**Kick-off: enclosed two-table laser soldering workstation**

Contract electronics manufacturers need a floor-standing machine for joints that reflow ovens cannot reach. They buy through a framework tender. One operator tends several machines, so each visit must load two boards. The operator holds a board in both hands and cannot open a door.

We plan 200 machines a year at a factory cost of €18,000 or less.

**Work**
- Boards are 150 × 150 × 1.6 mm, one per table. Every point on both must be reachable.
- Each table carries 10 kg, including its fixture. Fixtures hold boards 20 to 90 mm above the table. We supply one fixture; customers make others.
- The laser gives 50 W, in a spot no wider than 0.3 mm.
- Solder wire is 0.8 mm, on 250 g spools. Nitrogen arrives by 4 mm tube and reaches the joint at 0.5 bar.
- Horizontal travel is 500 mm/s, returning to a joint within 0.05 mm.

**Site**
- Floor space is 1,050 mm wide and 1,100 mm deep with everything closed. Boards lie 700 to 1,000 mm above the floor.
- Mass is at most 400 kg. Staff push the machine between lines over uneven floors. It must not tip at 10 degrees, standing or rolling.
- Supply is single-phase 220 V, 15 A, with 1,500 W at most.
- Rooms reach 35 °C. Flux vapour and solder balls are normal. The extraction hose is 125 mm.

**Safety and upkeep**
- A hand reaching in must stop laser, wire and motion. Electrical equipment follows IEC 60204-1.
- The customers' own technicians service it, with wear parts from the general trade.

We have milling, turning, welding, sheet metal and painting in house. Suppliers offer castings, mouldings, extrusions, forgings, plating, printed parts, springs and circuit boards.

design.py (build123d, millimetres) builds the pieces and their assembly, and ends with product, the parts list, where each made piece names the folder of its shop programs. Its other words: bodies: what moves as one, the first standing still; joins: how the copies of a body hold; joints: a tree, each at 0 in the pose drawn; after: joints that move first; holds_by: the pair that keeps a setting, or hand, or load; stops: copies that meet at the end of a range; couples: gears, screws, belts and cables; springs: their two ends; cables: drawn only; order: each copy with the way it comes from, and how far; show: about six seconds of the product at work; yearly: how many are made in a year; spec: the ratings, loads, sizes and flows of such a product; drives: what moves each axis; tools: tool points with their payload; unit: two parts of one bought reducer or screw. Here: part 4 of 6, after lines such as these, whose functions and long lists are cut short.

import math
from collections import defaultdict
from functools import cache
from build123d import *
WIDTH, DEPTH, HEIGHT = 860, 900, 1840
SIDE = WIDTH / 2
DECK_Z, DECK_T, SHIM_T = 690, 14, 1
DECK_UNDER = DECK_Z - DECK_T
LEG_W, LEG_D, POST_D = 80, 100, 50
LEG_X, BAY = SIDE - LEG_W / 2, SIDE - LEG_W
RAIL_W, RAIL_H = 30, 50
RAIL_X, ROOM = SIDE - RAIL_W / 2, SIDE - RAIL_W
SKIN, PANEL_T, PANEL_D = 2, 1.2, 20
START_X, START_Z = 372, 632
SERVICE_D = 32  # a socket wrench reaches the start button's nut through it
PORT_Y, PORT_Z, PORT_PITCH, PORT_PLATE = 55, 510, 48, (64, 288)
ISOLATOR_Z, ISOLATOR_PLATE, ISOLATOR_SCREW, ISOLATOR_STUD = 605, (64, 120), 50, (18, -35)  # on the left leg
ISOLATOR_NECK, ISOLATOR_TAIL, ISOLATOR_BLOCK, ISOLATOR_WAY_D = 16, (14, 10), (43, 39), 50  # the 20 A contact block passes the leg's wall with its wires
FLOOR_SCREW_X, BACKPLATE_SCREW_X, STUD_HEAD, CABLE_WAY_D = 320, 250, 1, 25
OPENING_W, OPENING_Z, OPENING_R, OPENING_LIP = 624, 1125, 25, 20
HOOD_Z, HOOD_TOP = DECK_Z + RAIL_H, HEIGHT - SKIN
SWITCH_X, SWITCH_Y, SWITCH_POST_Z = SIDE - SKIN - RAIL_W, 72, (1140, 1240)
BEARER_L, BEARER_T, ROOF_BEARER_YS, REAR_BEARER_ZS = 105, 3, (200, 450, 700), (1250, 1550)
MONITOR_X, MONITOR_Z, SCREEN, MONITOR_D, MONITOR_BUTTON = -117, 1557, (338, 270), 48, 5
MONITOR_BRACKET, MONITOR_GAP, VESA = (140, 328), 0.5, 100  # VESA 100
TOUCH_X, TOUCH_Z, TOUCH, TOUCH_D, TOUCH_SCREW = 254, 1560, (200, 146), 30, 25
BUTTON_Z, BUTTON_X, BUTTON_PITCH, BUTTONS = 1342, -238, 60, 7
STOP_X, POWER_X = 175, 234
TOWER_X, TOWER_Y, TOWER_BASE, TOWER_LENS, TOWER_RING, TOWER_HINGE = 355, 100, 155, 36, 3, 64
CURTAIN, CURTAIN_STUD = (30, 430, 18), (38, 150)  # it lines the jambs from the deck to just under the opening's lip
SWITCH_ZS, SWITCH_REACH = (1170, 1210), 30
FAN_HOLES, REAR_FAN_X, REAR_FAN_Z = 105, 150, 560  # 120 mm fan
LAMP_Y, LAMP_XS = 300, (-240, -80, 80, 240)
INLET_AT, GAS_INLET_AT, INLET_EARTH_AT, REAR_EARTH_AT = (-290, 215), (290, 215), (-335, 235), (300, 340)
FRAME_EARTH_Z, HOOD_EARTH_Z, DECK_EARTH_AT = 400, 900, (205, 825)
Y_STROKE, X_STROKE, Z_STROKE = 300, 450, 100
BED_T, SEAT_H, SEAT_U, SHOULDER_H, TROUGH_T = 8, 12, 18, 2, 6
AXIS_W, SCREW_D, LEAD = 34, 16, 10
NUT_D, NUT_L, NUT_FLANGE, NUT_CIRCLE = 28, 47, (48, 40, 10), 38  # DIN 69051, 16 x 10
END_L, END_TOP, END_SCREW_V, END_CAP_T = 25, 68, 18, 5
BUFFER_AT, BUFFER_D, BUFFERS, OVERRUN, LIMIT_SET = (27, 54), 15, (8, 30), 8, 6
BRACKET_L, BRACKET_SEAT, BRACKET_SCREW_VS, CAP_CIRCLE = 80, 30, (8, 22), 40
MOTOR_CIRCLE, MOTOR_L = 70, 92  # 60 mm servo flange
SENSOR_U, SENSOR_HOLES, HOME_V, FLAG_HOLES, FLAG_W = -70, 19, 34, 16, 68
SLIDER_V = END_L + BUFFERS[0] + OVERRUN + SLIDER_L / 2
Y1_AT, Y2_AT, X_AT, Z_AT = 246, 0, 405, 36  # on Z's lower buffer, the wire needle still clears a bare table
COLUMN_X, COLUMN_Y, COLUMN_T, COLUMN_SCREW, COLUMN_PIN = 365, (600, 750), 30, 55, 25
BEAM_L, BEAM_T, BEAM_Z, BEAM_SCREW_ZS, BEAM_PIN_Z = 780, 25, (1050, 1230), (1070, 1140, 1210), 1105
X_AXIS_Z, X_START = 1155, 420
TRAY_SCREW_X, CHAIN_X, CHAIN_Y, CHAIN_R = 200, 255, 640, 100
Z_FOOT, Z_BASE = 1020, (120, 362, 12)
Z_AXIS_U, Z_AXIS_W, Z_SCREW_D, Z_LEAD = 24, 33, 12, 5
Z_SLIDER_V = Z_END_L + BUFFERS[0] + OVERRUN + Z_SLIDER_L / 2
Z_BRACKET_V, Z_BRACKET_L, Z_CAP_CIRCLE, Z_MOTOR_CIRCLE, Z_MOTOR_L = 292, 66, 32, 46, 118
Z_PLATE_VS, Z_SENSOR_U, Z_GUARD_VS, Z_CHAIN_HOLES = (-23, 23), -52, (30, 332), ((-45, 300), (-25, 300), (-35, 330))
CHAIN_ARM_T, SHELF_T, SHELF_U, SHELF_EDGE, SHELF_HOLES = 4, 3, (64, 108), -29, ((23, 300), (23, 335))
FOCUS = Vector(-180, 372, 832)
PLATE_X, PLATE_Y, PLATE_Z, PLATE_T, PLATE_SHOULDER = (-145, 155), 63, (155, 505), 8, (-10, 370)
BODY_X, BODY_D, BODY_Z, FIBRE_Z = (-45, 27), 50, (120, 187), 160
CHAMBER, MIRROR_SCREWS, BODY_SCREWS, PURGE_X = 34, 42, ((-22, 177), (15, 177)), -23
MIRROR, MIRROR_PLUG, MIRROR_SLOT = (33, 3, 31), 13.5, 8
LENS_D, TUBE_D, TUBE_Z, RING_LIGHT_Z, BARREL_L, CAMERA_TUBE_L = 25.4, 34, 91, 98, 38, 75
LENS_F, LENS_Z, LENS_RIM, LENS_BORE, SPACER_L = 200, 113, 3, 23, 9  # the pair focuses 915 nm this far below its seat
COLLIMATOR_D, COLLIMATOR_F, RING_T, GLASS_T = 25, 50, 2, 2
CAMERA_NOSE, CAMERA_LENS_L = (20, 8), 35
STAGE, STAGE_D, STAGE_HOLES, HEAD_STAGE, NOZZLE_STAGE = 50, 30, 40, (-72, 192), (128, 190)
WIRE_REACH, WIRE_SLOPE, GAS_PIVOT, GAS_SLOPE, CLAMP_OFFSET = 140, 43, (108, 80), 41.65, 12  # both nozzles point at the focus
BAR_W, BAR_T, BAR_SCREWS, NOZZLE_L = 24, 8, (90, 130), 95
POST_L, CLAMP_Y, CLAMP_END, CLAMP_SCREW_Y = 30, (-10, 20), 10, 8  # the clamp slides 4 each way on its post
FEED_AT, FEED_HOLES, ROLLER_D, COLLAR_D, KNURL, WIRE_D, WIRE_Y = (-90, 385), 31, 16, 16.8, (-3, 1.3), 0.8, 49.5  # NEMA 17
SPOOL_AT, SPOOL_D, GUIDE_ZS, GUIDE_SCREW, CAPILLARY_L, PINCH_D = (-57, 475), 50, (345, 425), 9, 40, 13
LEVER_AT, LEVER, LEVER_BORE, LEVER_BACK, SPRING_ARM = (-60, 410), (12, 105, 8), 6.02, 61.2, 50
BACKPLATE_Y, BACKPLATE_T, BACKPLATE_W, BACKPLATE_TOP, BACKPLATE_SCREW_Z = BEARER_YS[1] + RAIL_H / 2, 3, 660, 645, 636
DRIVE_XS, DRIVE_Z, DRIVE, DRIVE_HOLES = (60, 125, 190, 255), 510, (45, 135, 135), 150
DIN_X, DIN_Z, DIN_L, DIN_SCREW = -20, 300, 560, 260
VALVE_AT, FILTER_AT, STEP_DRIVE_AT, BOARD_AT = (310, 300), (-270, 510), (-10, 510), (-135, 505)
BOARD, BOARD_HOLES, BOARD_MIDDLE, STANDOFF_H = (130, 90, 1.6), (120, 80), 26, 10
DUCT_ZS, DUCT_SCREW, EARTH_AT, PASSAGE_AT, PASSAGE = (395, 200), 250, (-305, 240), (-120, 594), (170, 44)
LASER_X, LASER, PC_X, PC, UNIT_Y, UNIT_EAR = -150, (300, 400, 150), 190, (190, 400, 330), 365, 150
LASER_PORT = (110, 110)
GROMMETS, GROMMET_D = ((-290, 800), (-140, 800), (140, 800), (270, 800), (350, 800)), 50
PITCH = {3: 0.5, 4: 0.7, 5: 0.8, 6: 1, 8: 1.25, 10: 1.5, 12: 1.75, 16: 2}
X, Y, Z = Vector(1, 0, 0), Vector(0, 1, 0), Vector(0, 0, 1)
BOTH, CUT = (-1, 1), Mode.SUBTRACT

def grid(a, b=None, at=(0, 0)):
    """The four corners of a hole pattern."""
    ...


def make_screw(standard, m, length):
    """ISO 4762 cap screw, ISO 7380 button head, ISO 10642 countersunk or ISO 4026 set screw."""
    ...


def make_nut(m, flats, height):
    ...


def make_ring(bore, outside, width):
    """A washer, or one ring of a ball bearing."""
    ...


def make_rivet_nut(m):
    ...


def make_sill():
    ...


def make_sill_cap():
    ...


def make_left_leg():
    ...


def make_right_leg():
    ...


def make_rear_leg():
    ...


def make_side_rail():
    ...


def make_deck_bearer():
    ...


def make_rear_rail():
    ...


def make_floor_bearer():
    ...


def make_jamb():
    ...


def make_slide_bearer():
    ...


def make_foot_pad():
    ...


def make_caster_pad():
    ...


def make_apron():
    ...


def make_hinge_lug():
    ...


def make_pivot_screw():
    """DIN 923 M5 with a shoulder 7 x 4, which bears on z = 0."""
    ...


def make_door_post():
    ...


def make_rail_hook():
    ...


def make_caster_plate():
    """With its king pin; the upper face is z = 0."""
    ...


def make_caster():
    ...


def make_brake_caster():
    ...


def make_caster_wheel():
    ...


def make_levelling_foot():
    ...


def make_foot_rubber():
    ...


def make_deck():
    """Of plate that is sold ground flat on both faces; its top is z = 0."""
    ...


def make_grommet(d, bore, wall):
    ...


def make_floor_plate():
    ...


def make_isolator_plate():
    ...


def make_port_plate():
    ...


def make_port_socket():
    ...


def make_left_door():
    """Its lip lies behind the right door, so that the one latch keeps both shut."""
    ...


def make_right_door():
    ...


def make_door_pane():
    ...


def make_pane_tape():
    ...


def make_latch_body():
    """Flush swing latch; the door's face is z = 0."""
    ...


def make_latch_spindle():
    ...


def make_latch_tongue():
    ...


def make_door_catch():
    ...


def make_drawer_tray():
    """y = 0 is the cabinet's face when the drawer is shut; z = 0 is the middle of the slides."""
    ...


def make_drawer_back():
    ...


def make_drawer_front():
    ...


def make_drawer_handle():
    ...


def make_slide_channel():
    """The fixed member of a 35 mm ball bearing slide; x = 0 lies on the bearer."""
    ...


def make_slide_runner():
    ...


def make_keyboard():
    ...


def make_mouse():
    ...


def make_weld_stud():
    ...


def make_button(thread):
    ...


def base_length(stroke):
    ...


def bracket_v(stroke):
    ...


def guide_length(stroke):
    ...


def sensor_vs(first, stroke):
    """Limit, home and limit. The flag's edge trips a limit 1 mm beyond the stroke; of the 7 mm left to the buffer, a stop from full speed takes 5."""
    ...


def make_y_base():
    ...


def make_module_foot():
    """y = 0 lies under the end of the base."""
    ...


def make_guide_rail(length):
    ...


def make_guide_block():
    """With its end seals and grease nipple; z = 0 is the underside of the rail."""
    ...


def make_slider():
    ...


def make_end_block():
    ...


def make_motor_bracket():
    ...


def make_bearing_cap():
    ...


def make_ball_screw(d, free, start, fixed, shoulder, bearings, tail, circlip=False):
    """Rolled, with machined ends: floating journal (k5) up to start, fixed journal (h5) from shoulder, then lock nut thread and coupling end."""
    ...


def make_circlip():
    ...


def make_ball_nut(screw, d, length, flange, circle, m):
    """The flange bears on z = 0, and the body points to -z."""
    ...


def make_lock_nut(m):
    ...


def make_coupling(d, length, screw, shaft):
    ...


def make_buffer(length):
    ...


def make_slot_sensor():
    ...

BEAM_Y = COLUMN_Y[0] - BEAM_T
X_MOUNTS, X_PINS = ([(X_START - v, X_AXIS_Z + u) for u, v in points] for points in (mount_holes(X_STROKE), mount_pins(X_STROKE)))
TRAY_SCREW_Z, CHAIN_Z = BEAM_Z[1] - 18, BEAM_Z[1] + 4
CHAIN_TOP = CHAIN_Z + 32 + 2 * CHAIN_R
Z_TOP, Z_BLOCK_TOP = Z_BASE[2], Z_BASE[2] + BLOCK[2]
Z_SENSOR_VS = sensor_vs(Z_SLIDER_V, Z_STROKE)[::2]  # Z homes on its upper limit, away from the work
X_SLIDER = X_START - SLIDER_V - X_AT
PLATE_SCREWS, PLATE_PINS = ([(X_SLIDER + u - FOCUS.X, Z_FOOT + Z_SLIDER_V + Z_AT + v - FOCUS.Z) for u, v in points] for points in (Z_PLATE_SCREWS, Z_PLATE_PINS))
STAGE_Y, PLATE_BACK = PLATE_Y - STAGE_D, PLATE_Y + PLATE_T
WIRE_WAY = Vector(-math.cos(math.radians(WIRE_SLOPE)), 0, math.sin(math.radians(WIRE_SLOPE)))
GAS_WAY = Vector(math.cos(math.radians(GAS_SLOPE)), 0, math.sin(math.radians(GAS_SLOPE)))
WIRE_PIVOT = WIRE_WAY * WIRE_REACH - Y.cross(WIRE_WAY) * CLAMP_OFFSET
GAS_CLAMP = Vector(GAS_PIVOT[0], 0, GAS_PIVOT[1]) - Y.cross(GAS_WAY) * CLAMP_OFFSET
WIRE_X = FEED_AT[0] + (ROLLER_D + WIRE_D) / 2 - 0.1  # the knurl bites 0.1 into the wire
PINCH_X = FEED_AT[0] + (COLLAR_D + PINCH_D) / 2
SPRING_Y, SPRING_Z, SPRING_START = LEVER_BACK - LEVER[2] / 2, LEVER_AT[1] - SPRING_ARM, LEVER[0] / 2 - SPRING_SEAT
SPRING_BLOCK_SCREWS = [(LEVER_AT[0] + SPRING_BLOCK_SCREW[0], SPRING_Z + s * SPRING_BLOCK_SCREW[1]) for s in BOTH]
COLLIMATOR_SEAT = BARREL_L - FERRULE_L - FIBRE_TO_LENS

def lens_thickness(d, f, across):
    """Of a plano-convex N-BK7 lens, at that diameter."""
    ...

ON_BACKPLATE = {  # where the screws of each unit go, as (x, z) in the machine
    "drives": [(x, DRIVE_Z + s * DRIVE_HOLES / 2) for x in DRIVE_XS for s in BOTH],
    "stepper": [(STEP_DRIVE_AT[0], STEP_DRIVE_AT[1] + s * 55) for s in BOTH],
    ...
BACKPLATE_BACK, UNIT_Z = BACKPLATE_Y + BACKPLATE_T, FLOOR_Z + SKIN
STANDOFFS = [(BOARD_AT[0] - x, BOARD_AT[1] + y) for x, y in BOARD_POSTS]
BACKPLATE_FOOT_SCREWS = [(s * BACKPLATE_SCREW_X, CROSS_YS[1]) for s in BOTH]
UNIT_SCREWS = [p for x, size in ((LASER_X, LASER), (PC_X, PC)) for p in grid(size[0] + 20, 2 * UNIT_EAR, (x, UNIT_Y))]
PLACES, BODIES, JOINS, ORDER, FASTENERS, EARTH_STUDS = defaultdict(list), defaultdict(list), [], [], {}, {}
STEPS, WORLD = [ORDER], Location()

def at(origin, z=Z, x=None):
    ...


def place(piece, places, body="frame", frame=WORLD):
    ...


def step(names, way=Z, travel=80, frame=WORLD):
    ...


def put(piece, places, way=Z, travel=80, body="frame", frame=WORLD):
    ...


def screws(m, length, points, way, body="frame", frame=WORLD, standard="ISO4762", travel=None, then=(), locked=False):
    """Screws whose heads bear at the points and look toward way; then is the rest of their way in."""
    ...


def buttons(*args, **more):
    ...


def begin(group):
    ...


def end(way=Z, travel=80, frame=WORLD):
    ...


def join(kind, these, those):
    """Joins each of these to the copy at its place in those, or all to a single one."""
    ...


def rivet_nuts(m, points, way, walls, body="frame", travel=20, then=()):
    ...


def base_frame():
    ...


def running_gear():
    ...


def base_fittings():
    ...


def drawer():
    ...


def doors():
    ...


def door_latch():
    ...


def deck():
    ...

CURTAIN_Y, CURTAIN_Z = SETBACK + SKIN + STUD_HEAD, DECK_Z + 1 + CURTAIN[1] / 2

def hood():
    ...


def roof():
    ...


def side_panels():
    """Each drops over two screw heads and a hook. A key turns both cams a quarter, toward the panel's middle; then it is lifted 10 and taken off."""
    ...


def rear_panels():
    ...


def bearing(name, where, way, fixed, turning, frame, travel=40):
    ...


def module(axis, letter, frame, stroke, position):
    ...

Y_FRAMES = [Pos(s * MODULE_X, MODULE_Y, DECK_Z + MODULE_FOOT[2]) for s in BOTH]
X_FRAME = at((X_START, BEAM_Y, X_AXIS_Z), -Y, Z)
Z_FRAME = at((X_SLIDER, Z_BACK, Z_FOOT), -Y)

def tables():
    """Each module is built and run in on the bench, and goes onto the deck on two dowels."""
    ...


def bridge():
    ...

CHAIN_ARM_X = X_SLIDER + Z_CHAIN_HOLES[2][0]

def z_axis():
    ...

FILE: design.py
def optics(on):
    """The laser head proper, built in clean air."""
    axis = lambda z, way=Z: at((0, 0, z), way)
    front = -BODY_D / 2
    begin("laser head")
    on("Head body", [WORLD])
    on("Purge plug", [(PURGE_X, 0, BODY_Z[1])])
    begin("mirror")
    cover = on("Mirror cover", [at((0, front, FIBRE_Z), Y)])
    join("glue", on("Dichroic mirror", [at(Vector(0, front + MIRROR_PLUG - MIRROR_SLOT, FIBRE_Z) + (X + Z).normalized() * MIRROR[1] / 2, Y, (X - Z).normalized())], Y), cover)
    end(-Y)
    screws(3, 10, [(x, front - 5, z) for x, z in grid(MIRROR_SCREWS, at=(0, FIBRE_Z))], -Y, "Z", HEAD)
    begin("objective")
    on("Lens tube", [axis(BODY_Z[0])])
    rest = lens_thickness(LENS_D, LENS_F, LENS_BORE)
    low = LENS_Z - 2 * rest - SPACER_L
    for piece, where in (("Focusing lens", axis(LENS_Z, -Z)), ("Lens spacer", axis(low + rest)), ("Focusing lens", axis(low)), ("Retaining ring", axis(low - RING_T))):
        on(piece, [where], -Z)
    on("Cover glass", [axis(low - RING_T - GLASS_T)], -Z)  # on a ring of its own, so that the lenses stay clamped while it is changed
    on("Retaining ring", [axis(low - 2 * RING_T - GLASS_T)], -Z)
    end(-Z, 30)
    on("Ring light", [axis(RING_LIGHT_Z)], -Z, 30)
    screws(3, 16, [(0, -TUBE_D / 2 - 16, RING_LIGHT_Z + 8.5)], -Y, "Z", HEAD, "ISO4026")
    begin("camera")
    tube, mouth = on("Camera tube", [axis(BODY_Z[1])]), BODY_Z[1] + CAMERA_TUBE_L
    join("glue", on("Camera filter", [axis(mouth - CAMERA_NOSE[1] - 3)]), tube)
    on("Camera lens", [axis(mouth)])
    screws(3, 5, [(0, -CAMERA_NOSE[0] / 2 - 4.95, mouth - CAMERA_NOSE[1] / 2)], -Y, "Z", HEAD, "ISO4026")
    on("Camera", [axis(mouth + CAMERA_LENS_L)])
    end(Z, 30)
    begin("monitor diode")
    cap = on("Photodiode cap", [at((BODY_X[1], 0, FIBRE_Z), X)])
    join("glue", on("Photodiode", [at((BODY_X[1] - 9, 0, FIBRE_Z), X)], -X), cap)
    end(X, 30)
    on("Head bracket", [WORLD], Y)
    screws(5, 14, [(x, STAGE_Y, z) for x, z in BODY_SCREWS], Y, "Z", HEAD)
    end(-Y)
    screws(4, 14, [(x, BODY_D / 2, z) for x, z in grid(STAGE_HOLES, at=HEAD_STAGE)], -Y, "Z", HEAD, travel=80)


def collimator(on):
    begin("collimator")
    barrel = on("Fibre barrel", [at((BODY_X[0], 0, FIBRE_Z), -X)])
    join("glue", on("Collimating lens", [at((BODY_X[0] - COLLIMATOR_SEAT, 0, FIBRE_Z), X)], X), barrel)
    on("Fibre connector", [at((BODY_X[0] - BARREL_L, 0, FIBRE_Z), -X)], -X)
    end(-X, 120)


def nozzles(on):
    bar_y = BODY_D / 2
    on("Bar spacer", [at((WIRE_PIVOT.X, PLATE_Y, WIRE_PIVOT.Z + sum(BAR_SCREWS) / 2), -Y)], -Y)
    for name, pivot, clamp, way, turn, behind, length in (("wire", WIRE_PIVOT, WIRE_WAY * WIRE_REACH, WIRE_WAY, 1, 12, 45), ("gas", Vector(GAS_PIVOT[0], 0, GAS_PIVOT[1]), GAS_CLAMP, GAS_WAY, -1, 28, 14)):
        tip, across = clamp - way * (NOZZLE_L - behind), Y.cross(way) * turn
        begin(f"{name} nozzle")
        on("Nozzle bar", [at(pivot + Y * STAGE_Y, -Y)])
        on("Nozzle post", [at(pivot + Y * bar_y, -Y)], -Y)
        screws(4, 16, [pivot + Y * STAGE_Y], Y, "Z", HEAD)
        on("Nozzle clamp", [at(clamp, way * turn, across)], -Y)
        screws(4, 6, [pivot - across * CLAMP_END + Y * CLAMP_SCREW_Y], -across, "Z", HEAD, "ISO4026")
        on("Nozzle", [at(tip, way, Y)], way, NOZZLE_L)
        screws(4, 6, [clamp + Y * CLAMP_Y[0]], -Y, "Z", HEAD, "ISO4026")
        if name == "wire":
            on("Wire needle", [at(tip, way, Y)], -way)
            on("Wire liner", [at(tip + way * 6, way, Y)], way, NOZZLE_L)
        on("Tube fitting", [at(tip + way * NOZZLE_L, way, Y)], way)
        end(-Y)
        screws(4, length, [pivot + Y * bar_y + Z * h for h in BAR_SCREWS], -Y, "Z", HEAD)


def feeder(on):
    feed, pinch, pivot, spool = (Vector(x, 0, z) for x, z in (FEED_AT, (PINCH_X, FEED_AT[1]), LEVER_AT, SPOOL_AT))
    motor = [at(feed + Y * PLATE_BACK, -Y)]
    step(place("Feed stepper stator", motor, "Z", HEAD) + place("Feed stepper rotor", motor, "feed roller", HEAD), Y)
    buttons(3, 12, [(x, PLATE_Y, z) for x, z in grid(FEED_HOLES, at=FEED_AT)], -Y, "Z", HEAD)
    put("Feed roller", [at(feed + Y * WIRE_Y, -Y)], -Y, 40, "feed roller", HEAD)
    screws(3, 5, [feed + Y * (WIRE_Y + 6.5) + Z * 7], Z, "feed roller", HEAD, "ISO4026")
    begin("pinch lever")
    put("Pinch lever", [at(pivot + Y * LEVER_BACK, -Y)], Z, 80, "pinch lever", HEAD)
    bearing("624", at(pinch + Y * (WIRE_Y + 2.5), -Y), -Y, "pinch roller", "pinch lever", HEAD)
    screws(4, 12, [pinch + Y * (WIRE_Y - 2.5)], -Y, "pinch lever", HEAD)
    on("Lever screw", [at(pivot + Y * PLATE_Y, -Y)], -Y)
    on("Lever washer", [at(pivot + Y * PLATE_Y, -Y)], Y)
    end(-Y)
    on("Pinch spring", [at((LEVER_AT[0] + SPRING_START, SPRING_Y, SPRING_Z), X)], [X * 10, -Y * 80])
    on("Spring block", [at((LEVER_AT[0], PLATE_Y, SPRING_Z), -Y)], [X * 15, -Y * 80])
    screws(4, 20, [(x, PLATE_Y - 12, z) for x, z in SPRING_BLOCK_SCREWS], -Y, "Z", HEAD)
    for z, toward, sunk in zip(GUIDE_ZS, (Z, -Z), (5, 10)):  # both capillaries reach to the nip, so that the soft wire can't buckle or wander
        begin(f"wire guide {len(PLACES['Wire guide']) + 1}")
        guide = on("Wire guide", [at((WIRE_X, PLATE_Y, z), -Y, X * toward.Z)])
        join("glue", on("Wire capillary", [at(Vector(WIRE_X, WIRE_Y, z) - toward * sunk, toward)], toward), guide)
        if toward == Z:
            on("Tube fitting", [at((WIRE_X, WIRE_Y, z - 10), -Z)], -Z)
        end(-Y)
        screws(3, 25, [(WIRE_X + s * GUIDE_SCREW, PLATE_Y - 19, z) for s in BOTH], -Y, "Z", HEAD)
    on("Spool spindle", [at(spool + Y * PLATE_Y, -Y)], -Y)
    buttons(6, 16, [spool + Y * PLATE_BACK], Y, "Z", HEAD)
    put("Solder spool", [at(spool + Y * (PLATE_Y - 2.1), -Y)], -Y, 60, "spool", HEAD)
    on("Thumb screw", [at(spool + Y * (PLATE_Y - 30.3), -Y)], -Y)


HEAD = Pos(FOCUS)


def head():
    on = lambda piece, places, way=Z, travel=80: put(piece, places, way, travel, "Z", HEAD)
    begin("head")
    on("Head plate", [WORLD])
    for (x, z), knobs in ((HEAD_STAGE, Z), (NOZZLE_STAGE, X)):
        stage = at((x, PLATE_Y, z), -Y, knobs)
        step(place("Manual stage", [stage], "Z", HEAD) + place("Micrometer", [stage * at((STAGE / 2, s * 15, 15), X) for s in BOTH], "Z", HEAD), -Y)
        screws(4, 10, [(a, PLATE_BACK - 4.4, b) for a, b in grid(STAGE_HOLES, at=(x, z))], Y, "Z", HEAD)
    optics(on)
    nozzles(on)
    collimator(on)
    feeder(on)
    end(-Y, 500)
    screws(5, 16, [(x, PLATE_Y, z) for x, z in PLATE_SCREWS], -Y, "Z", HEAD)


def gantry():
    """X, Z and the head are built on the bench. They go in through the side of the hood, onto the beam's dowels."""
    begin("gantry")
    module("X", "X", X_FRAME, X_STROKE, X_AT)
    z_axis()
    head()
    end([-Y * 20, X * 1000])
    screws(5, 25, [(x, BEAM_Y + BEAM_T - 9, z) for x, z in X_MOUNTS], Y, travel=400)


RAIL_UNITS = {  # piece: x of each copy, and width, height, depth
    "Circuit breaker": ((-235,), (36, 85, 75)),
    "Contactor": ((-185, -135), (45, 80, 88)),
    "Safety relay": ((-90,), (23, 100, 112)),
    "Curtain relay": ((-64,), (23, 100, 112)),
    "Power supply": ((-10,), (60, 120, 115)),
    "Terminal strip": ((130,), (180, 56, 48)),
}


def electrics():
    back = lambda x, z, off=0: at((x, BACKPLATE_BACK + off, z), Y, -X)
    fix = lambda key, off: buttons(4, 12, [(x, BACKPLATE_BACK + off, z) for x, z in ON_BACKPLATE[key]], Y, travel=180)
    put("Laser unit", [(LASER_X, UNIT_Y, UNIT_Z)], [Z * 10, Y * 755])
    put("Computer", [(PC_X, UNIT_Y, UNIT_Z)], [Z * 10, Y * 755])
    buttons(5, 12, [(*p, UNIT_Z + 2) for p in UNIT_SCREWS], Z, then=[Y * 755], locked=True)
    begin("backplate")
    plate = put("Backplate", [(0, BACKPLATE_Y, 0)])
    rivet_nuts(4, [(x, BACKPLATE_BACK, z) for points in ON_BACKPLATE.values() for x, z in points], Y, plate)
    join("snap", put("Edge trim", [back(*PASSAGE_AT, -BACKPLATE_T)], Y), plate)
    put("Servo drive", [back(x, DRIVE_Z) for x in DRIVE_XS], Y)
    put("Stepper drive", [back(*STEP_DRIVE_AT)], Y)
    put("Mains filter", [back(*FILTER_AT)], Y)
    put("Gas valve", [back(*VALVE_AT)], Y)
    put("Wiring duct", [back(0, z) for z in DUCT_ZS], Y)
    rail = put("DIN rail", [back(DIN_X, DIN_Z)], Y)
    for key, off in (("drives", 3), ("stepper", 3), ("filter", 3), ("valve", 3), ("ducts", 1.5), ("rail", 1)):
        fix(key, off)
    for piece, (xs, size) in RAIL_UNITS.items():
        join("snap", put(piece, [back(x, DIN_Z) for x in xs], Y), rail)
    put("Standoff", [back(*p) for p in STANDOFFS], Y)
    put("Interface board", [back(*BOARD_AT, STANDOFF_H)], Y)
    buttons(3, 6, [(x, BACKPLATE_BACK + STANDOFF_H + BOARD[2], z) for x, z in STANDOFFS], Y)
    screws(6, 12, [(EARTH_AT[0], BACKPLATE_Y, EARTH_AT[1])], -Y)
    for piece, off in (("Toothed washer M6", 0), ("Earth terminal M6", 0.7), ("Nut M6", 2.7)):
        put(piece, [back(*EARTH_AT, off)], Y)
    end([Z * 4, Y * 400])
    buttons(5, 16, [(*p, UNIT_Z + BACKPLATE_T) for p in BACKPLATE_FOOT_SCREWS], Z, then=[X * 760])
    buttons(5, 12, [(s * BACKPLATE_SCREW_X, BACKPLATE_BACK, BACKPLATE_SCREW_Z) for s in BOTH], Y, travel=230)


for stage in (base_frame, running_gear, base_fittings, drawer, doors, door_latch, deck, tables, bridge, electrics, hood, gantry, roof, side_panels, rear_panels):
    stage()


# ================================================================ cables: each runs from plug to plug; its cores, plugs and ties are left out
CABLES = []
POWER, SIGNAL, MAINS, EARTH, PTFE = "#d9741c rubber", "black rubber", "#55585e rubber", "#8fbf2a rubber", "#c6d6f2 plastic"


def cable(d, finish, *way, radius=None):
    """Runs through corners (x, y, z), rounded to radius. A name changes the body; (point, direction) is passed as it stands."""
    body, stops, through = "frame", [], []
    for item in way:
        if isinstance(item, str):
            body = item
        else:
            fixed = not isinstance(item, Vector) and len(item) == 2
            stops.append((body, Vector(item[0] if fixed else item), Vector(item[1]).normalized() if fixed else None))
    for k, (body, point, heading) in enumerate(stops):
        before, after = point - stops[max(k - 1, 0)][1], stops[min(k + 1, len(stops) - 1)][1] - point
        if heading or k in (0, len(stops) - 1):
            passes = [(point, heading or (before + after).normalized())]
        else:
            room = [leg.length * (0.98 if j in (0, len(stops) - 1) or stops[j][2] else 0.49) for leg, j in ((before, k - 1), (after, k + 1))]
            lead = min(max((radius or 4 * d) * math.tan(math.radians(before.get_angle(after)) / 2), d), *room)
            passes = [(point - before.normalized() * lead, before.normalized()), (point + after.normalized() * lead, after.normalized())]
        through += [[body, [round(v, 1) for v in p], [round(v, 3) for v in h]] for p, h in passes]
    CABLES.append({"d": d, "finish": finish, "through": through})


PLUG_Y, LOOM_Y, LOOM_Z = BACKPLATE_BACK + DRIVE[2] + 12, 858, 606
BOARD_Y = BACKPLATE_BACK + STANDOFF_H + BOARD[2]
BOARD_TERMINALS = {"supply": (-45, -37), "outputs": (5, -37), "inputs": (-12, 37), "card": (54, 0)}
ROOF_LOOM_Z, REAR_LOOM_Y = HOOD_TOP - RAIL_H + 4, DEPTH - POST_D - BEARER_T - 4  # on the cable bearers
SHELF_X = X_SLIDER + sum(SHELF_U) / 2
SEATS = defaultdict(int)


def through_deck(k, low=LOOM_Z, high=DECK_Z + 70):
    """The next free place in that grommet, from above to below."""
    seat, SEATS[k] = SEATS[k], SEATS[k] + 1
    turn = math.radians(40 * seat)
    x, y = GROMMETS[k][0] + 14 * math.cos(turn) * (seat < 9), GROMMETS[k][1] + 14 * math.sin(turn) * (seat < 9)
    return (x, y, high + 4 * seat), (x, y, low)


def to_drive(k, plug):
    x, z = {"motor": (12, -12), "mains": (12, -48), "encoder": (-10, 35), "24 V": (-10, 25), "limits": (-10, 15), "stop": (-10, -28), "pulses": (-10, -37)}[plug]
    return (DRIVE_XS[k] + x, LOOM_Y, LOOM_Z), (DRIVE_XS[k] + x, LOOM_Y, DRIVE_Z + z), (DRIVE_XS[k] + x, PLUG_Y, DRIVE_Z + z)


def to_stepper(plug):
    x, z = STEP_DRIVE_AT[0], STEP_DRIVE_AT[1] + {"motor": 25, "pulses": 8, "enable": -8, "24 V": -25}[plug]
    return (x, BACKPLATE_BACK + 125 - (z - STEP_DRIVE_AT[1]), z), (x, BACKPLATE_BACK + 80, z)


def to_stud(name):
    """To the ring terminal on an earth stud."""
    body, point, out = EARTH_STUDS[name]
    lug = point - (Y if out.Z else Z) * 5
    return body, lug + out * 30, lug + out * 2.3


def to_board(terminal, along=0):
    x, z = BOARD_AT[0] - BOARD_TERMINALS[terminal][0] + along, BOARD_AT[1] + BOARD_TERMINALS[terminal][1]
    return (x, BOARD_Y + 45, z), (x, BOARD_Y, z)


def to_rail(piece, copy=0, along=0, row=1):
    xs, (wide, high, deep) = RAIL_UNITS[piece]
    x, z = xs[copy] + along, DIN_Z + row * 0.38 * high
    return (x, LOOM_Y - 10, z), (x, BACKPLATE_BACK + 0.65 * deep, z)


def down(way):
    """Along the loom under the deck, then straight down."""
    return (*way[0][:2], LOOM_Z), *way


def to_unit(centre, size, x, z):
    """Through the backplate's window, to the back of the laser unit or the computer."""
    back = UNIT_Y + size[1] / 2 + 10
    window = PASSAGE_AT[0] + 10 * (SEATS["window"] - 7), PASSAGE_AT[1]
    SEATS["window"] += 1
    return (window[0], BACKPLATE_Y + 70, window[1]), (window[0], back + 38, window[1]), (centre + x, back + 38, UNIT_Z + z + 90), (centre + x, back + 38, UNIT_Z + z), (centre + x, back, UNIT_Z + z)


def chain_loop(y, low, high):
    x, r = CHAIN_ARM_X - 50, (high - low) / 2
    return ((CHAIN_ARM_X - 12, y, high), -X), *[((x - r * math.sin(a), y, low + r + r * math.cos(a)), (-math.cos(a), 0, -math.sin(a))) for a in (k * math.pi / 4 for k in range(5))], "frame", ((CHAIN_X, y, low), X)


def through_chain(y, z):
    """From the moving end of the drag chain to the right column, and down behind it."""
    low, high, y = CHAIN_Z + 16 + z, CHAIN_TOP - 16 - z, CHAIN_Y + y
    return ("X", ((CHAIN_ARM_X + 12, y, high), -X), *chain_loop(y, low, high), ((CHAIN_X + 24, y, low), X),
            (COLUMN_X + y - CHAIN_Y + 15, y, low), (COLUMN_X + y - CHAIN_Y + 15, 790 + z, low), (COLUMN_X + y - CHAIN_Y + 15, 790 + z, DECK_Z + 200))


def z_loop(y, x, lean):
    """The slack for Z's stroke: from the head a line leans out past x, and comes back in a bow to its tie, which holds it clear of the shelf's edge."""
    top = CHAIN_TOP - 16
    return ((x, FOCUS.Y + y, top - 180), (-lean, 0, 1)), "X", ((X_SLIDER + SHELF_EDGE, FOCUS.Y + y, top), X)


def from_head(y, z, x):
    """From above the head to the drag chain, and down through the deck."""
    top = CHAIN_TOP - 16
    return *z_loop(y, x, 0.6), (SHELF_X + y, FOCUS.Y + y, top), (SHELF_X + y, CHAIN_Y + y, top - z), *through_chain(y, z), *through_deck(3)


def fibre_way(y, x):
    """The same way for the fibre, and on to the laser unit, in sweeps as wide as the drag chain's. It passes the backplate's window at a slant."""
    low, top, right, rear = CHAIN_Z + 16, CHAIN_TOP - 16, COLUMN_X + 20, REAR_LOOM_Y - 8
    left, front, port = LASER_X - 140, BACKPLATE_Y - 12, Vector(LASER_X + LASER_PORT[0], UNIT_Y + LASER[1] / 2 + 10, UNIT_Z + LASER_PORT[1])
    return (*z_loop(y, x, 0.2), (SHELF_X, FOCUS.Y + y, top), (SHELF_X, CHAIN_Y + y, top), *through_chain(y, 0)[:-3],
            (right, CHAIN_Y + y, low), (right, rear, low), (right, rear, DECK_Z + 330), *through_deck(3, high=DECK_Z + 150),
            (left, BACKPLATE_Y - 40, LOOM_Z), (left, front, port.Z), (port.X, front, port.Z), port)


def along_roof(k):
    """From behind the console, under the roof and down the right rear corner."""
    x = 330 + 8 * k
    return (x, 160, ROOF_LOOM_Z), (x, REAR_LOOM_Y, ROOF_LOOM_Z), (x, REAR_LOOM_Y, DECK_Z + 220), *through_deck(4)


def axis_cables():
    for k, frame in enumerate(Y_FRAMES):
        world = lambda *p: (frame * Pos(*p)).position
        tail, top = base_length(Y_STROKE) + BRACKET_L - BRACKET_SEAT + MOTOR_L, AXIS_W + 36
        level = world(0, 0, top).Z
        cable(7, SIGNAL, world(8, tail - 29, top), world(42, tail - 29, top), world(42, tail + 10, top), *through_deck(k + 1, high=level), *to_drive(k, "motor"))
        cable(6, SIGNAL, world(0, tail - 4, top), world(0, tail + 16, top), *through_deck(k + 1, high=level - 4), *to_drive(k, "encoder"))
        cable(4, SIGNAL, world(SENSOR_U, SLIDER_V + Y_STROKE + LIMIT_SET + 13, TROUGH_T + 2.5), world(SENSOR_U, tail + 10, TROUGH_T + 2.5), *through_deck(k + 1, high=DECK_Z + 22), *to_drive(k, "limits"))
    world = lambda *p: (X_FRAME * Pos(*p)).position
    tail = base_length(X_STROKE) + BRACKET_L - BRACKET_SEAT + MOTOR_L
    for d, v, x, plug in ((7, tail - 29, 5 - COLUMN_X, "motor"), (6, tail - 11, -5 - COLUMN_X, "encoder")):
        over = X_AXIS_Z + 110
        cable(d, SIGNAL, world(0, v, AXIS_W + 42), world(0, v, AXIS_W + 70), world(110, v, AXIS_W + 70), (x, 765, over), (x, 765, DECK_Z + 60), *through_deck(0, high=DECK_Z + 50), *to_drive(2, plug))
    lead = world(SENSOR_U, base_length(X_STROKE) + 25, TROUGH_T + 2.5)
    cable(4, SIGNAL, world(SENSOR_U, SLIDER_V + X_STROKE + LIMIT_SET + 13, TROUGH_T + 2.5), lead, (lead.X, lead.Y, BEAM_Z[0] - 12), (lead.X - 18, 765, BEAM_Z[0] - 12), (lead.X - 18, 765, DECK_Z + 45), *through_deck(0, high=DECK_Z + 35), *to_drive(2, "limits"))
    modules = [(f, sensor_vs(SLIDER_V, stroke), TROUGH_T, SENSOR_U, "frame") for f, stroke in zip((*Y_FRAMES, X_FRAME), (Y_STROKE, Y_STROKE, X_STROKE))]
    for frame, vs, floor, u, body in modules + [(Z_FRAME, Z_SENSOR_VS, Z_TOP, Z_SENSOR_U, "X")]:
        for a, b in zip(vs, vs[1:]):
            cable(3, SIGNAL, body, *[(frame * Pos(u, v, floor + 2)).position for v in (a + 13, b - 13)])
    world = lambda *p: (Z_FRAME * Pos(*p)).position
    tail = Z_BRACKET_V + Z_BRACKET_L + Z_MOTOR_L
    for d, finish, v, y, plug in ((7, POWER, tail - 29, -11, "motor"), (6, SIGNAL, tail - 11, -3, "encoder")):
        top, out = CHAIN_TOP - 9, world(Z_AXIS_U, v, Z_AXIS_W + 60)
        cable(d, finish, "X", world(Z_AXIS_U, v, Z_AXIS_W + 32), out, (SHELF_X + 10 + y, out.Y, out.Z), (SHELF_X + 10 + y, CHAIN_Y + y, top), *through_chain(y, -7), *through_deck(3), *to_drive(3, plug))
    rise = world(Z_SENSOR_U, Z_BASE[1] + 30, Z_TOP + 2.5)
    cable(4, SIGNAL, "X", world(Z_SENSOR_U, Z_SLIDER_V + Z_STROKE + LIMIT_SET + 13, Z_TOP + 2.5), rise, (X_SLIDER - 3, rise.Y, rise.Z), (X_SLIDER + 10, CHAIN_Y - 60, CHAIN_TOP - 9), (X_SLIDER + 10, CHAIN_Y + 4, CHAIN_TOP - 9), *through_chain(4, -7), *through_deck(3), *to_drive(3, "limits"))


def head_cables():
    near = lambda *p: FOCUS + Vector(*p)
    cable(30, "#202024 plastic", "X", *chain_loop(CHAIN_Y, CHAIN_Z + 16, CHAIN_TOP - 16))  # the drag chain
    cable(5, "#e4e0da plastic", "Z", (near(BODY_X[0] - BARREL_L - 34, 0, FIBRE_Z), -X), (near(-178, 17, 219), (0, 0.28, 0.96)), (near(-148, 30, 270), (0.85, 0.1, 0.5)), (near(-112, 24, 335), (0, -0.2, 1)),
          *fibre_way(-11, -325), radius=CHAIN_R)
    cable(5, SIGNAL, "Z", (near(0, 0, BODY_Z[1] + CAMERA_TUBE_L + CAMERA_LENS_L + 54), Z), *from_head(-4, 7, -235), *to_unit(PC_X, PC, -20, 148))
    cable(3, SIGNAL, "Z", (near(33, 0, RING_LIGHT_Z + 7), X), (near(78, -6, 165), Z), (near(32, -6, 300), (-0.2, 0, 1)), (near(18, -6, 355), (-0.3, 0, 1)), *from_head(2, 7, -225), *down(to_board("outputs", 15)))
    cable(3, SIGNAL, "Z", (near(BODY_X[1] + 30, 0, FIBRE_Z), X), (near(68, 0, FIBRE_Z), X), (near(84, 0, 178), Z), (near(37, 0, 302), (-0.2, 0, 1)), (near(23, 0, 357), (-0.3, 0, 1)), *from_head(7, 7, -220), *to_unit(LASER_X, LASER, 60, 52))
    plug = near(FEED_AT[0], PLATE_BACK + 31, FEED_AT[1] + 27)
    cable(4, SIGNAL, "Z", (plug, Z), "X", ((plug.X + 40, plug.Y, CHAIN_TOP - 70), Z), (plug.X + 40, plug.Y, CHAIN_TOP + 40), (X_SLIDER + 25, 570, CHAIN_TOP + 40), (X_SLIDER + 25, CHAIN_Y + 11, CHAIN_TOP - 9), *through_chain(11, -7), *through_deck(3),
          *down(to_stepper("motor")))
    cable(4, PTFE, "Z", (FOCUS + GAS_CLAMP + GAS_WAY * 32, GAS_WAY), (FOCUS + GAS_CLAMP + GAS_WAY * 46, GAS_WAY), (near(172, 0, 190), Z), (near(130, 0, 300), (-0.5, 0, 1)), *from_head(12, 7, -200),
          *down(((VALVE_AT[0], BACKPLATE_BACK + 70, VALVE_AT[1] + 25), (VALVE_AT[0], BACKPLATE_BACK + 45, VALVE_AT[1] + 25))))
    cable(4, PTFE, (VALVE_AT[0], BACKPLATE_BACK + 45, VALVE_AT[1] - 25), (VALVE_AT[0], 850, VALVE_AT[1] - 25), (GAS_INLET_AT[0], 850, GAS_INLET_AT[1]), (GAS_INLET_AT[0], DEPTH - 14, GAS_INLET_AT[1]))
    cable(4, PTFE, "Z", (near(WIRE_X, WIRE_Y, GUIDE_ZS[0] - 14), -Z), (near(WIRE_X, WIRE_Y, GUIDE_ZS[0] - 28), -Z), (near(-108, -12, 225), (-0.35, 0, -1)), (near(-136, -10, 148), -Z), (FOCUS + WIRE_WAY * (WIRE_REACH + 29), -WIRE_WAY), (FOCUS + WIRE_WAY * (WIRE_REACH + 16), -WIRE_WAY))
    cable(WIRE_D, "tin", "Z", near(SPOOL_AT[0] - SPOOL_D / 2, WIRE_Y, SPOOL_AT[1]), (near(WIRE_X, WIRE_Y, GUIDE_ZS[1] + 12), -Z), near(WIRE_X, WIRE_Y, GUIDE_ZS[0] - 14))  # it goes on inside the tube to the needle


def hood_cables():
    top = ROOF_LOOM_Z
    behind = lambda x, y, z: ((x, y, z), (x, 110, z), (x, 110, top))
    cable(7, MAINS, *behind(MONITOR_X + 90, SKIN + MONITOR_GAP + MONITOR_D, MONITOR_Z - 70), *along_roof(0), *down(to_rail("Terminal strip", along=70)))
    cable(6, SIGNAL, *behind(MONITOR_X + 110, SKIN + MONITOR_GAP + MONITOR_D, MONITOR_Z - 70), *along_roof(1), *to_unit(PC_X, PC, 10, 148))
    cable(6, SIGNAL, *behind(TOUCH_X - 65, TOUCH_D, TOUCH_Z - 50), *along_roof(2), *to_unit(LASER_X, LASER, 40, 52))
    cable(5, SIGNAL, *behind(STOP_X, 54, BUTTON_Z), *along_roof(3), *down(to_rail("Safety relay", along=-6)))
    cable(6, SIGNAL, *behind(POWER_X, 30, BUTTON_Z), *along_roof(4), *down(to_board("inputs", 12.7)))
    cable(2, SIGNAL, (POWER_X, 30, BUTTON_Z + 5), (POWER_X, 75, BUTTON_Z + 5), (STOP_X, 75, BUTTON_Z + 5), (STOP_X, 54, BUTTON_Z + 5))
    cable(3, EARTH, *to_stud(("hood", 1))[:0:-1], (ROOM - 60, DEPTH - POST_D / 2, HOOD_EARTH_Z - 25), *through_deck(3), *down(to_rail("Terminal strip", along=-20)))
    for k in range(BUTTONS):
        x = BUTTON_X + k * BUTTON_PITCH
        cable(2, SIGNAL, (x, 30, BUTTON_Z), (x, 65 + 2 * k, BUTTON_Z), (x, 65 + 2 * k, BUTTON_Z - 25), (POWER_X, 65 + 2 * k, BUTTON_Z - 25), (POWER_X, 65 + 2 * k, BUTTON_Z - 4), (POWER_X, 30, BUTTON_Z - 4))
    cable(5, SIGNAL, (TOWER_X, TOWER_Y, HEIGHT + 20), (TOWER_X, TOWER_Y, top), *along_roof(5), *down(to_board("outputs", 5)))
    cable(4, SIGNAL, (LAMP_XS[-1], LAMP_Y, HOOD_TOP - 18), (LAMP_XS[-1], LAMP_Y, top), (378, LAMP_Y + 30, top), *along_roof(6)[1:], *down(to_rail("Terminal strip", along=50)))
    for s, grommet in zip(BOTH, (0, 4)):
        x, jamb = s * (SWITCH_X - 7), s * (OPENING_W + CURTAIN[0]) / 2
        rise = lambda y, z, x: ((x, y, z), (x, y, top), (x, REAR_LOOM_Y, top), (x, REAR_LOOM_Y, DECK_Z + 130), *through_deck(grommet))
        end_y, end_z = CURTAIN_Y + CURTAIN[2] / 2, CURTAIN_Z + CURTAIN[1] / 2
        cable(4, SIGNAL, (jamb, end_y, end_z), (jamb, end_y, end_z + 25), (jamb, 180, end_z + 25), *rise(180, end_z + 60, x), *down(to_rail("Curtain relay", along=6 + 2 * s)))
        cable(3, SIGNAL, (x, SWITCH_Y + SWITCH_REACH + 6, sum(SWITCH_ZS) / 2), *rise(172, sum(SWITCH_ZS) / 2, x + 4 * s), *down(to_rail("Safety relay", along=4 * s, row=-1)))


def link(d, finish, a, b):
    cable(d, finish, *a[::-1], *b)

def earth_cables():
    busbar = lambda z, x=0: ((EARTH_AT[0] + x, 740, EARTH_AT[1] + z), (EARTH_AT[0] + x, BACKPLATE_BACK + 2.7, EARTH_AT[1] + z))
    cable(3, EARTH, (INLET_AT[0], DEPTH - 9, INLET_AT[1]), (INLET_AT[0], 780, INLET_AT[1]), *busbar(-7))
    link(3, EARTH, to_stud("inlet")[1:], busbar(7))
    lug, way_out = to_stud("isolator")[2], PORT_Z + 7
    cable(3, EARTH, lug, lug + X * 20, (lug.X + 20, PORT_Y, way_out + 20), (-LEG_X, PORT_Y + 20, way_out), (-LEG_X, 740, way_out), *busbar(0, -7.5))
    link(3, EARTH, to_rail("Terminal strip", along=-60, row=-1), ((EARTH_AT[0] + 7.5, BACKPLATE_BACK + 150, EARTH_AT[1]), busbar(0, 7.5)[1]))
    link(3, EARTH, to_stud(("frame", -1))[1:], ((100, LOOM_Y - 10, FRAME_EARTH_Z - 5), *to_rail("Terminal strip", along=-30)))
    cable(3, EARTH, (DECK_EARTH_AT[0] - 7, DECK_EARTH_AT[1], DECK_UNDER - 2), (DECK_EARTH_AT[0] - 7, DECK_EARTH_AT[1], LOOM_Z + 8), *down(to_rail("Terminal strip", along=-10)))
    pairs = [((cover, s), (frame, s)) for s in BOTH for cover, frame in (("door", "jamb"), ("lower", "leg"), ("upper", "post"))]
    for cover, frame in pairs + [("roof", "eave"), ("upper rear", ("hood", -1)), ("lower rear", ("frame", 1))]:  # straps, with slack to open the cover and undo the nut
        (body, lead, lug), (_, far, stud) = to_stud(cover), to_stud(frame)
        low = min(lead.Z, far.Z) - 90
        cable(3, EARTH, body, lug, lead, "frame", (lead.X, lead.Y, low), (far.X, far.Y, low), far, stud)


def supply_cables():
    (x, z), side, switch = INLET_AT, -LEG_X, ISOLATOR_Z - ISOLATOR_BLOCK[0] / 2
    up_the_leg = lambda across, y: ((side + across, y, PORT_Z), (side + across, PORT_Y, PORT_Z), (side + across, PORT_Y, switch))
    cable(9, SIGNAL, (x, DEPTH + 170, 5), (x, DEPTH + 75, 5), (x, DEPTH + 75, z), (x, 815, z), (side + 10, 760, z), *up_the_leg(4, 260))
    cable(6, MAINS, *up_the_leg(-5, 700)[::-1], (side + 20, 800, DIN_Z + 110), *to_rail("Circuit breaker", along=-8))
    filter_at = lambda z: ((FILTER_AT[0], BACKPLATE_BACK + 95, FILTER_AT[1] + z), (FILTER_AT[0], BACKPLATE_BACK + 55, FILTER_AT[1] + z))
    link(6, MAINS, to_rail("Circuit breaker", along=8, row=-1), filter_at(-25))
    link(6, MAINS, filter_at(25), to_rail("Terminal strip", along=-80))
    link(5, MAINS, to_rail("Terminal strip", along=-80, row=-1), to_rail("Contactor", 0, -12, -1))
    link(5, MAINS, to_rail("Contactor", 0), to_rail("Contactor", 1))
    link(5, MAINS, to_rail("Terminal strip", along=-70, row=-1), to_rail("Power supply", row=-1))
    link(4, SIGNAL, to_rail("Power supply", along=15), to_rail("Terminal strip", along=20))
    link(4, SIGNAL, to_rail("Power supply", along=-5), to_board("supply"))
    link(3, SIGNAL, to_rail("Power supply", along=-20), to_rail("Safety relay", along=8))
    link(3, SIGNAL, to_rail("Power supply", along=-25), to_rail("Curtain relay", along=8, row=-1))
    link(4, SIGNAL, to_rail("Terminal strip", along=10, row=-1), to_rail("Contactor", 0, 0, -1))
    link(4, SIGNAL, to_rail("Contactor", 0, 15), to_rail("Contactor", 1, 15))
    link(4, SIGNAL, to_rail("Contactor", 1, -15, -1), to_stepper("24 V"))
    for k in range(len(DRIVE_XS)):
        cable(5, MAINS, *to_rail("Contactor", 1, 5 * k - 8, -1)[::-1], (DRIVE_XS[k] + 12, LOOM_Y, DIN_Z + 60), *to_drive(k, "mains")[1:])
        cable(3, SIGNAL, *to_rail("Terminal strip", along=2 + 2 * k)[::-1], (DRIVE_XS[k] - 10, LOOM_Y + 6, DIN_Z + 110), (DRIVE_XS[k] - 10, LOOM_Y + 6, DRIVE_Z + 25), to_drive(k, "24 V")[2])
    cable(7, MAINS, *to_rail("Terminal strip", along=-50)[::-1], (40, 845, DIN_Z + 120), (-40, 845, LOOM_Z), *to_unit(LASER_X, LASER, 20, 52))
    cable(7, MAINS, *to_rail("Terminal strip", along=-40)[::-1], (20, 850, DIN_Z + 120), (-30, 850, LOOM_Z), *to_unit(PC_X, PC, -50, 68))
    for s in BOTH:
        cable(3, SIGNAL, (s * REAR_FAN_X, DEPTH - 12, REAR_FAN_Z - 60), (s * REAR_FAN_X, DEPTH - 12, DIN_Z + 100), *to_rail("Terminal strip", along=30 + 3 * s))
    for k in range(-2, 3):
        z = PORT_Z + k * PORT_PITCH
        cable(3, SIGNAL, (SIDE + SKIN - 14, PORT_Y, z), (LEG_X + 4, PORT_Y, z), *([(LEG_X + 4, PORT_Y + 18, PORT_Z + 3 * k)] if k else []), (LEG_X + 4, 770, PORT_Z + 3 * k), (LEG_X + 4, 770, DIN_Z - 21), (260, 842, DIN_Z - 21), *to_rail("Terminal strip", along=60 + 6 * k, row=-1))


def command_cables():
    back, clear = UNIT_Y + PC[1] / 2 + 10, UNIT_Y + PC[1] / 2 + 32
    card, trigger = (PC_X + 20, UNIT_Z + 108), (LASER_X + 50, UNIT_Z + 44)
    cable(5, SIGNAL, (card[0], back, card[1]), (card[0], clear, card[1]), (card[0], clear, trigger[1]), (trigger[0], clear, trigger[1]), (trigger[0], back, trigger[1]))
    for k in range(len(DRIVE_XS)):
        cable(5, SIGNAL, *to_drive(k, "pulses")[::-1], *to_unit(PC_X, PC, 15 * k - 55, 108))
    cable(5, SIGNAL, *down(to_stepper("pulses"))[::-1], *to_unit(PC_X, PC, 5, 108))
    cable(6, SIGNAL, *to_board("card")[::-1], *to_unit(PC_X, PC, 10, 68))
    link(3, SIGNAL, ((BOARD_AT[0] - 20, LOOM_Y, 420), *to_board("outputs", -15)), ((VALVE_AT[0], BACKPLATE_BACK + 160, VALVE_AT[1]), (VALVE_AT[0], BACKPLATE_BACK + 45, VALVE_AT[1])))
    for s in BOTH:
        x = s * START_X
        cable(4, SIGNAL, (x, 29, START_Z), (x, 160, START_Z), (x, 240, LOOM_Z), (x, 770, LOOM_Z), *down(to_board("inputs", 2.5 * s - 23)))


def stop_cables():
    for k in range(2):
        link(3, SIGNAL, to_rail("Safety relay", along=8 - 16 * k, row=-1), to_rail("Contactor", k, 12, -1))
    link(3, SIGNAL, to_rail("Safety relay", along=-2), to_rail("Curtain relay", along=-8))
    cable(3, SIGNAL, *to_rail("Curtain relay", along=-4)[::-1], (-70, 842, LOOM_Z), *to_unit(LASER_X, LASER, 75, 52))
    link(3, SIGNAL, to_rail("Curtain relay", along=0), to_stepper("enable"))
    for s in BOTH:  # from the start buttons' second contacts to the reset terminals
        x, z = s * START_X, START_Z - 5
        cable(3, SIGNAL, (x, 29, z), (x, 160, z), (x, 240, LOOM_Z - 5), (x, 770, LOOM_Z - 5), *down(to_rail("Curtain relay", along=s - 8, row=-1)))
    for k in range(len(DRIVE_XS)):
        x, y, z = to_drive(k, "stop")[2]
        cable(3, SIGNAL, *to_rail("Curtain relay", along=3 * k - 4.5, row=-1)[::-1], (x - 8, LOOM_Y + 12, DIN_Z + 70), (x - 8, LOOM_Y + 12, z), (x, y + 14, z), (x, y, z))


for loom in (axis_cables, head_cables, hood_cables, earth_cables, supply_cables, command_cables, stop_cables):
    loom()


TUBE, SHEET, GALVANISED = "mild steel S235", "steel DC01", "galvanised steel DX51D"
ALLOY, ALLOY_SHEET, EXTRUDED, STAINLESS = "aluminium 6061-T6", "aluminium 5052-H32", "aluminium 6063-T6", "stainless steel 303"
DARK, PALE, DOOR_GREY = "#353b52 paint", "#e3e4df paint", "#b9b9b9 paint"
ANODISED, BLACK_ANODISED = "anodised aluminium", "#1b1b1e anodised aluminium"
BLACK, YELLOW = "#17171a plastic", "#f4b409 plastic"


def made(folder, material, finish, **more):
    return {"folder": folder, "material": material, "finish": finish, **more}


def bought(name, finish, material, grams=None, threads=None, **more):
    entry = {"bought": name, "finish": finish, "material": material, "grams": grams, "threads": threads, **more}
    return {key: value for key, value in entry.items() if value is not None}


def thread(d, pitch, start, stop, male=False):
    return {"male": male, "d": d, "pitch": pitch, "from": list(start), "to": list(stop)}


def tapped_holes(m, points, way, depth):
    return [thread(m, PITCH[m], p, Vector(p) + way * depth) for p in points]


if __name__ == "__main__":
    assembly = Compound(children=[
        *[where * make_sill() for where in PLACES["Sill"]],  # Sill
        *[where * make_sill_cap() for where in PLACES["Sill cap"]],  # Sill cap
        *[where * make_foot_pad() for where in PLACES["Foot pad"]],  # Foot pad
        *[where * make_caster_pad() for where in PLACES["Caster pad"]],  # Caster pad
        *[where * make_floor_bearer() for where in PLACES["Floor bearer"]],  # Floor bearer
        *[where * make_left_leg() for where in PLACES["Left leg"]],  # Left leg
        *[where * make_right_leg() for where in PLACES["Right leg"]],  # Right leg
        *[where * make_rear_leg() for where in PLACES["Rear leg"]],  # Rear leg
        *[where * make_side_rail() for where in PLACES["Side rail"]],  # Side rail
        *[where * make_deck_bearer() for where in PLACES["Deck bearer"]],  # Deck bearer
        *[where * make_rear_rail() for where in PLACES["Rear rail"]],  # Rear rail
        *[where * make_jamb() for where in PLACES["Jamb"]],  # Jamb
        *[where * make_slide_bearer() for where in PLACES["Slide bearer"]],  # Slide bearer
        *[where * make_hinge_lug() for where in PLACES["Hinge lug"]],  # Hinge lug
        *[where * make_apron() for where in PLACES["Apron"]],  # Apron
        *[where * make_door_post() for where in PLACES["Door post"]],  # Door post
        *[where * make_rail_hook() for where in PLACES["Rail hook"]],  # Rail hook
        *[where * make_weld_stud() for where in PLACES["Weld stud"]],  # Weld stud
        *[where * make_ring(4.3, 8, 0.5) for where in PLACES["Toothed washer M4"]],  # Toothed washer M4
        *[where * make_ring(4.3, 10, 1) for where in PLACES["Earth terminal M4"]],  # Earth terminal M4
        *[where * make_nut(4, 7, 3.2) for where in PLACES["Nut M4"]],  # Nut M4
        *[where * make_rivet_nut(6) for where in PLACES["Rivet nut M6"]],  # Rivet nut M6
        *[where * make_rivet_nut(5) for where in PLACES["Rivet nut M5"]],  # Rivet nut M5
        *[where * make_rivet_nut(8) for where in PLACES["Rivet nut M8"]],  # Rivet nut M8
        *[where * make_rivet_nut(4) for where in PLACES["Rivet nut M4"]],  # Rivet nut M4
        *[where * make_grommet(CABLE_WAY_D, 19, 3) for where in PLACES["Leg grommet"]],  # Leg grommet
        *[where * make_grommet(SERVICE_D, 26, 3) for where in PLACES["Service grommet"]],  # Service grommet
        *[where * make_caster_plate() for where in PLACES["Caster plate"]],  # Caster plate
        *[where * make_caster() for where in PLACES["Caster"]],  # Caster
        *[where * make_caster_wheel() for where in PLACES["Caster wheel"]],  # Caster wheel
        *[where * make_caster_plate() for where in PLACES["Brake caster plate"]],  # Brake caster plate
        *[where * make_brake_caster() for where in PLACES["Brake caster"]],  # Brake caster
        *[where * make_caster_wheel() for where in PLACES["Brake caster wheel"]],  # Brake caster wheel
        *[where * make_screw("ISO4762", 8, 12) for where in PLACES["Cap screw M8x12"]],  # Cap screw M8x12
        *[where * make_levelling_foot() for where in PLACES["Levelling foot"]],  # Levelling foot
        *[where * make_foot_rubber() for where in PLACES["Foot rubber"]],  # Foot rubber
        *[where * make_nut(16, 24, 14.8) for where in PLACES["Nut M16"]],  # Nut M16
        *[where * make_ring(19.3, 70, 1) for where in PLACES["Start disc"]],  # Start disc
        *[where * make_button(19) for where in PLACES["Start button"]],  # Start button
        *[where * make_nut(19, 22, 3) for where in PLACES["Panel nut M19"]],  # Panel nut M19
        *[where * make_isolator_plate() for where in PLACES["Isolator plate"]],  # Isolator plate
        *[where * make_port_plate() for where in PLACES["Port plate"]],  # Port plate
        *[where * make_port_socket() for where in PLACES["Port socket"]],  # Port socket
        *[where * make_nut(16, 19, 3) for where in PLACES["Panel nut M16"]],  # Panel nut M16
        *[where * make_screw("ISO7380", 4, 12) for where in PLACES["Button screw M4x12"]],  # Button screw M4x12
        *[where * make_floor_plate() for where in PLACES["Floor plate"]],  # Floor plate
        *[where * make_screw("ISO7380", 5, 12) for where in PLACES["Button screw M5x12"]],  # Button screw M5x12
        *[where * make_screw("ISO4762", 6, 12) for where in PLACES["Cap screw M6x12"]],  # Cap screw M6x12
        *[where * make_slide_channel() for where in PLACES["Slide channel"]],  # Slide channel
        *[where * make_slide_runner() for where in PLACES["Slide runner"]],  # Slide runner
        *[where * make_screw("ISO7380", 4, 10) for where in PLACES["Button screw M4x10 with thread lock"]],  # Button screw M4x10 with thread lock
        *[where * make_drawer_tray() for where in PLACES["Drawer tray"]],  # Drawer tray
        *[where * make_drawer_front() for where in PLACES["Drawer front"]],  # Drawer front
        *[where * make_drawer_back() for where in PLACES["Drawer back"]],  # Drawer back
        *[where * make_drawer_handle() for where in PLACES["Drawer handle"]],  # Drawer handle
        *[where * make_keyboard() for where in PLACES["Keyboard"]],  # Keyboard
        *[where * make_mouse() for where in PLACES["Mouse"]],  # Mouse
        *[where * make_door_catch() for where in PLACES["Door catch"]],  # Door catch
        *[where * make_left_door() for where in PLACES["Left door"]],  # Left door
        *[where * make_pane_tape() for where in PLACES["Pane tape"]],  # Pane tape
        *[where * make_door_pane() for where in PLACES["Door pane"]],  # Door pane
        *[where * make_ring(8.4, 16, 1.6) for where in PLACES["Door washer"]],  # Door washer
        *[where * make_pivot_screw() for where in PLACES["Pivot screw"]],  # Pivot screw
        *[where * make_right_door() for where in PLACES["Right door"]],  # Right door
        *[where * make_latch_body() for where in PLACES["Latch body"]],  # Latch body
        *[where * make_latch_spindle() for where in PLACES["Latch spindle"]],  # Latch spindle
        *[where * make_latch_tongue() for where in PLACES["Latch tongue"]],  # Latch tongue
        *[where * make_ring(9, 24, SHIM_T) for where in PLACES["Deck shim"]],  # Deck shim
        *[where * make_screw("ISO7380", 5, 10) for where in PLACES["Button screw M5x10 with thread lock"]],  # Button screw M5x10 with thread lock
        *[where * make_deck() for where in PLACES["Deck"]],  # Deck
        *[where * make_screw("ISO10642", 8, 30) for where in PLACES["Countersunk screw M8x30"]],  # Countersunk screw M8x30
        *[where * make_grommet(GROMMET_D, 42, DECK_T) for where in PLACES["Grommet"]],  # Grommet
        *[where * make_ring(6.4, 14, 2) for where in PLACES["Earth terminal M6"]],  # Earth terminal M6
        *[where * make_ring(6.4, 11, 0.7) for where in PLACES["Toothed washer M6"]],  # Toothed washer M6
        *[where * make_module_foot() for where in PLACES["Module foot"]],  # Module foot
        *[where * make_screw("ISO4762", 6, 16) for where in PLACES["Cap screw M6x16"]],  # Cap screw M6x16
        *[where * make_y_base() for where in PLACES["Y base"]],  # Y base
        *[where * make_screw("ISO4762", 5, 16) for where in PLACES["Cap screw M5x16"]],  # Cap screw M5x16
        *[where * make_slot_sensor() for where in PLACES["Slot sensor"]],  # Slot sensor
        *[where * make_screw("ISO4762", 3, 8) for where in PLACES["Cap screw M3x8"]],  # Cap screw M3x8
        *[where * make_guide_rail(guide_length(Y_STROKE)) for where in PLACES["Y profile rail 15"]],  # Y profile rail 15
        *[where * make_screw("ISO4762", 4, 16) for where in PLACES["Cap screw M4x16"]],  # Cap screw M4x16
        *[where * make_guide_block() for where in PLACES["Guide block 15"]],  # Guide block 15
        *[where * make_slider() for where in PLACES["Slider"]],  # Slider
        *[where * make_ball_screw(SCREW_D, 10, END_L - 4, 12, bracket_v(Y_STROKE) + 2, 16, bracket_v(Y_STROKE) + 45, circlip=True) for where in PLACES["Y ball screw"]],  # Y ball screw
        *[where * make_ball_nut(SCREW_D, NUT_D, NUT_L, NUT_FLANGE, NUT_CIRCLE, 5) for where in PLACES["Y ball nut"]],  # Y ball nut
        *[where * make_screw("ISO4762", 5, 20) for where in PLACES["Cap screw M5x20"]],  # Cap screw M5x20
        *[where * make_screw("ISO4762", 4, 30) for where in PLACES["Cap screw M4x30"]],  # Cap screw M4x30
        *[where * make_end_block() for where in PLACES["End block"]],  # End block
        *[where * make_buffer(BUFFERS[0]) for where in PLACES["Short buffer"]],  # Short buffer
        *[where * make_ring(10, 15.1, 8) for where in PLACES["Bearing 6000 inner ring"]],  # Bearing 6000 inner ring
        *[where * make_ring(15.7, 26, 8) for where in PLACES["Bearing 6000 outer ring"]],  # Bearing 6000 outer ring
        *[where * make_circlip() for where in PLACES["Circlip"]],  # Circlip
        *[where * make_motor_bracket() for where in PLACES["Motor bracket"]],  # Motor bracket
        *[where * make_ring(12, 17.1, 8) for where in PLACES["Bearing 7001 inner ring"]],  # Bearing 7001 inner ring
        *[where * make_ring(17.7, 28, 8) for where in PLACES["Bearing 7001 outer ring"]],  # Bearing 7001 outer ring
        *[where * make_bearing_cap() for where in PLACES["Bearing cap"]],  # Bearing cap
        *[where * make_buffer(BUFFERS[1]) for where in PLACES["Long buffer"]],  # Long buffer
        *[where * make_lock_nut(12) for where in PLACES["Lock nut M12"]],  # Lock nut M12
        *[where * make_coupling(32, 35, 10, 14) for where in PLACES["Coupling 32"]],  # Coupling 32
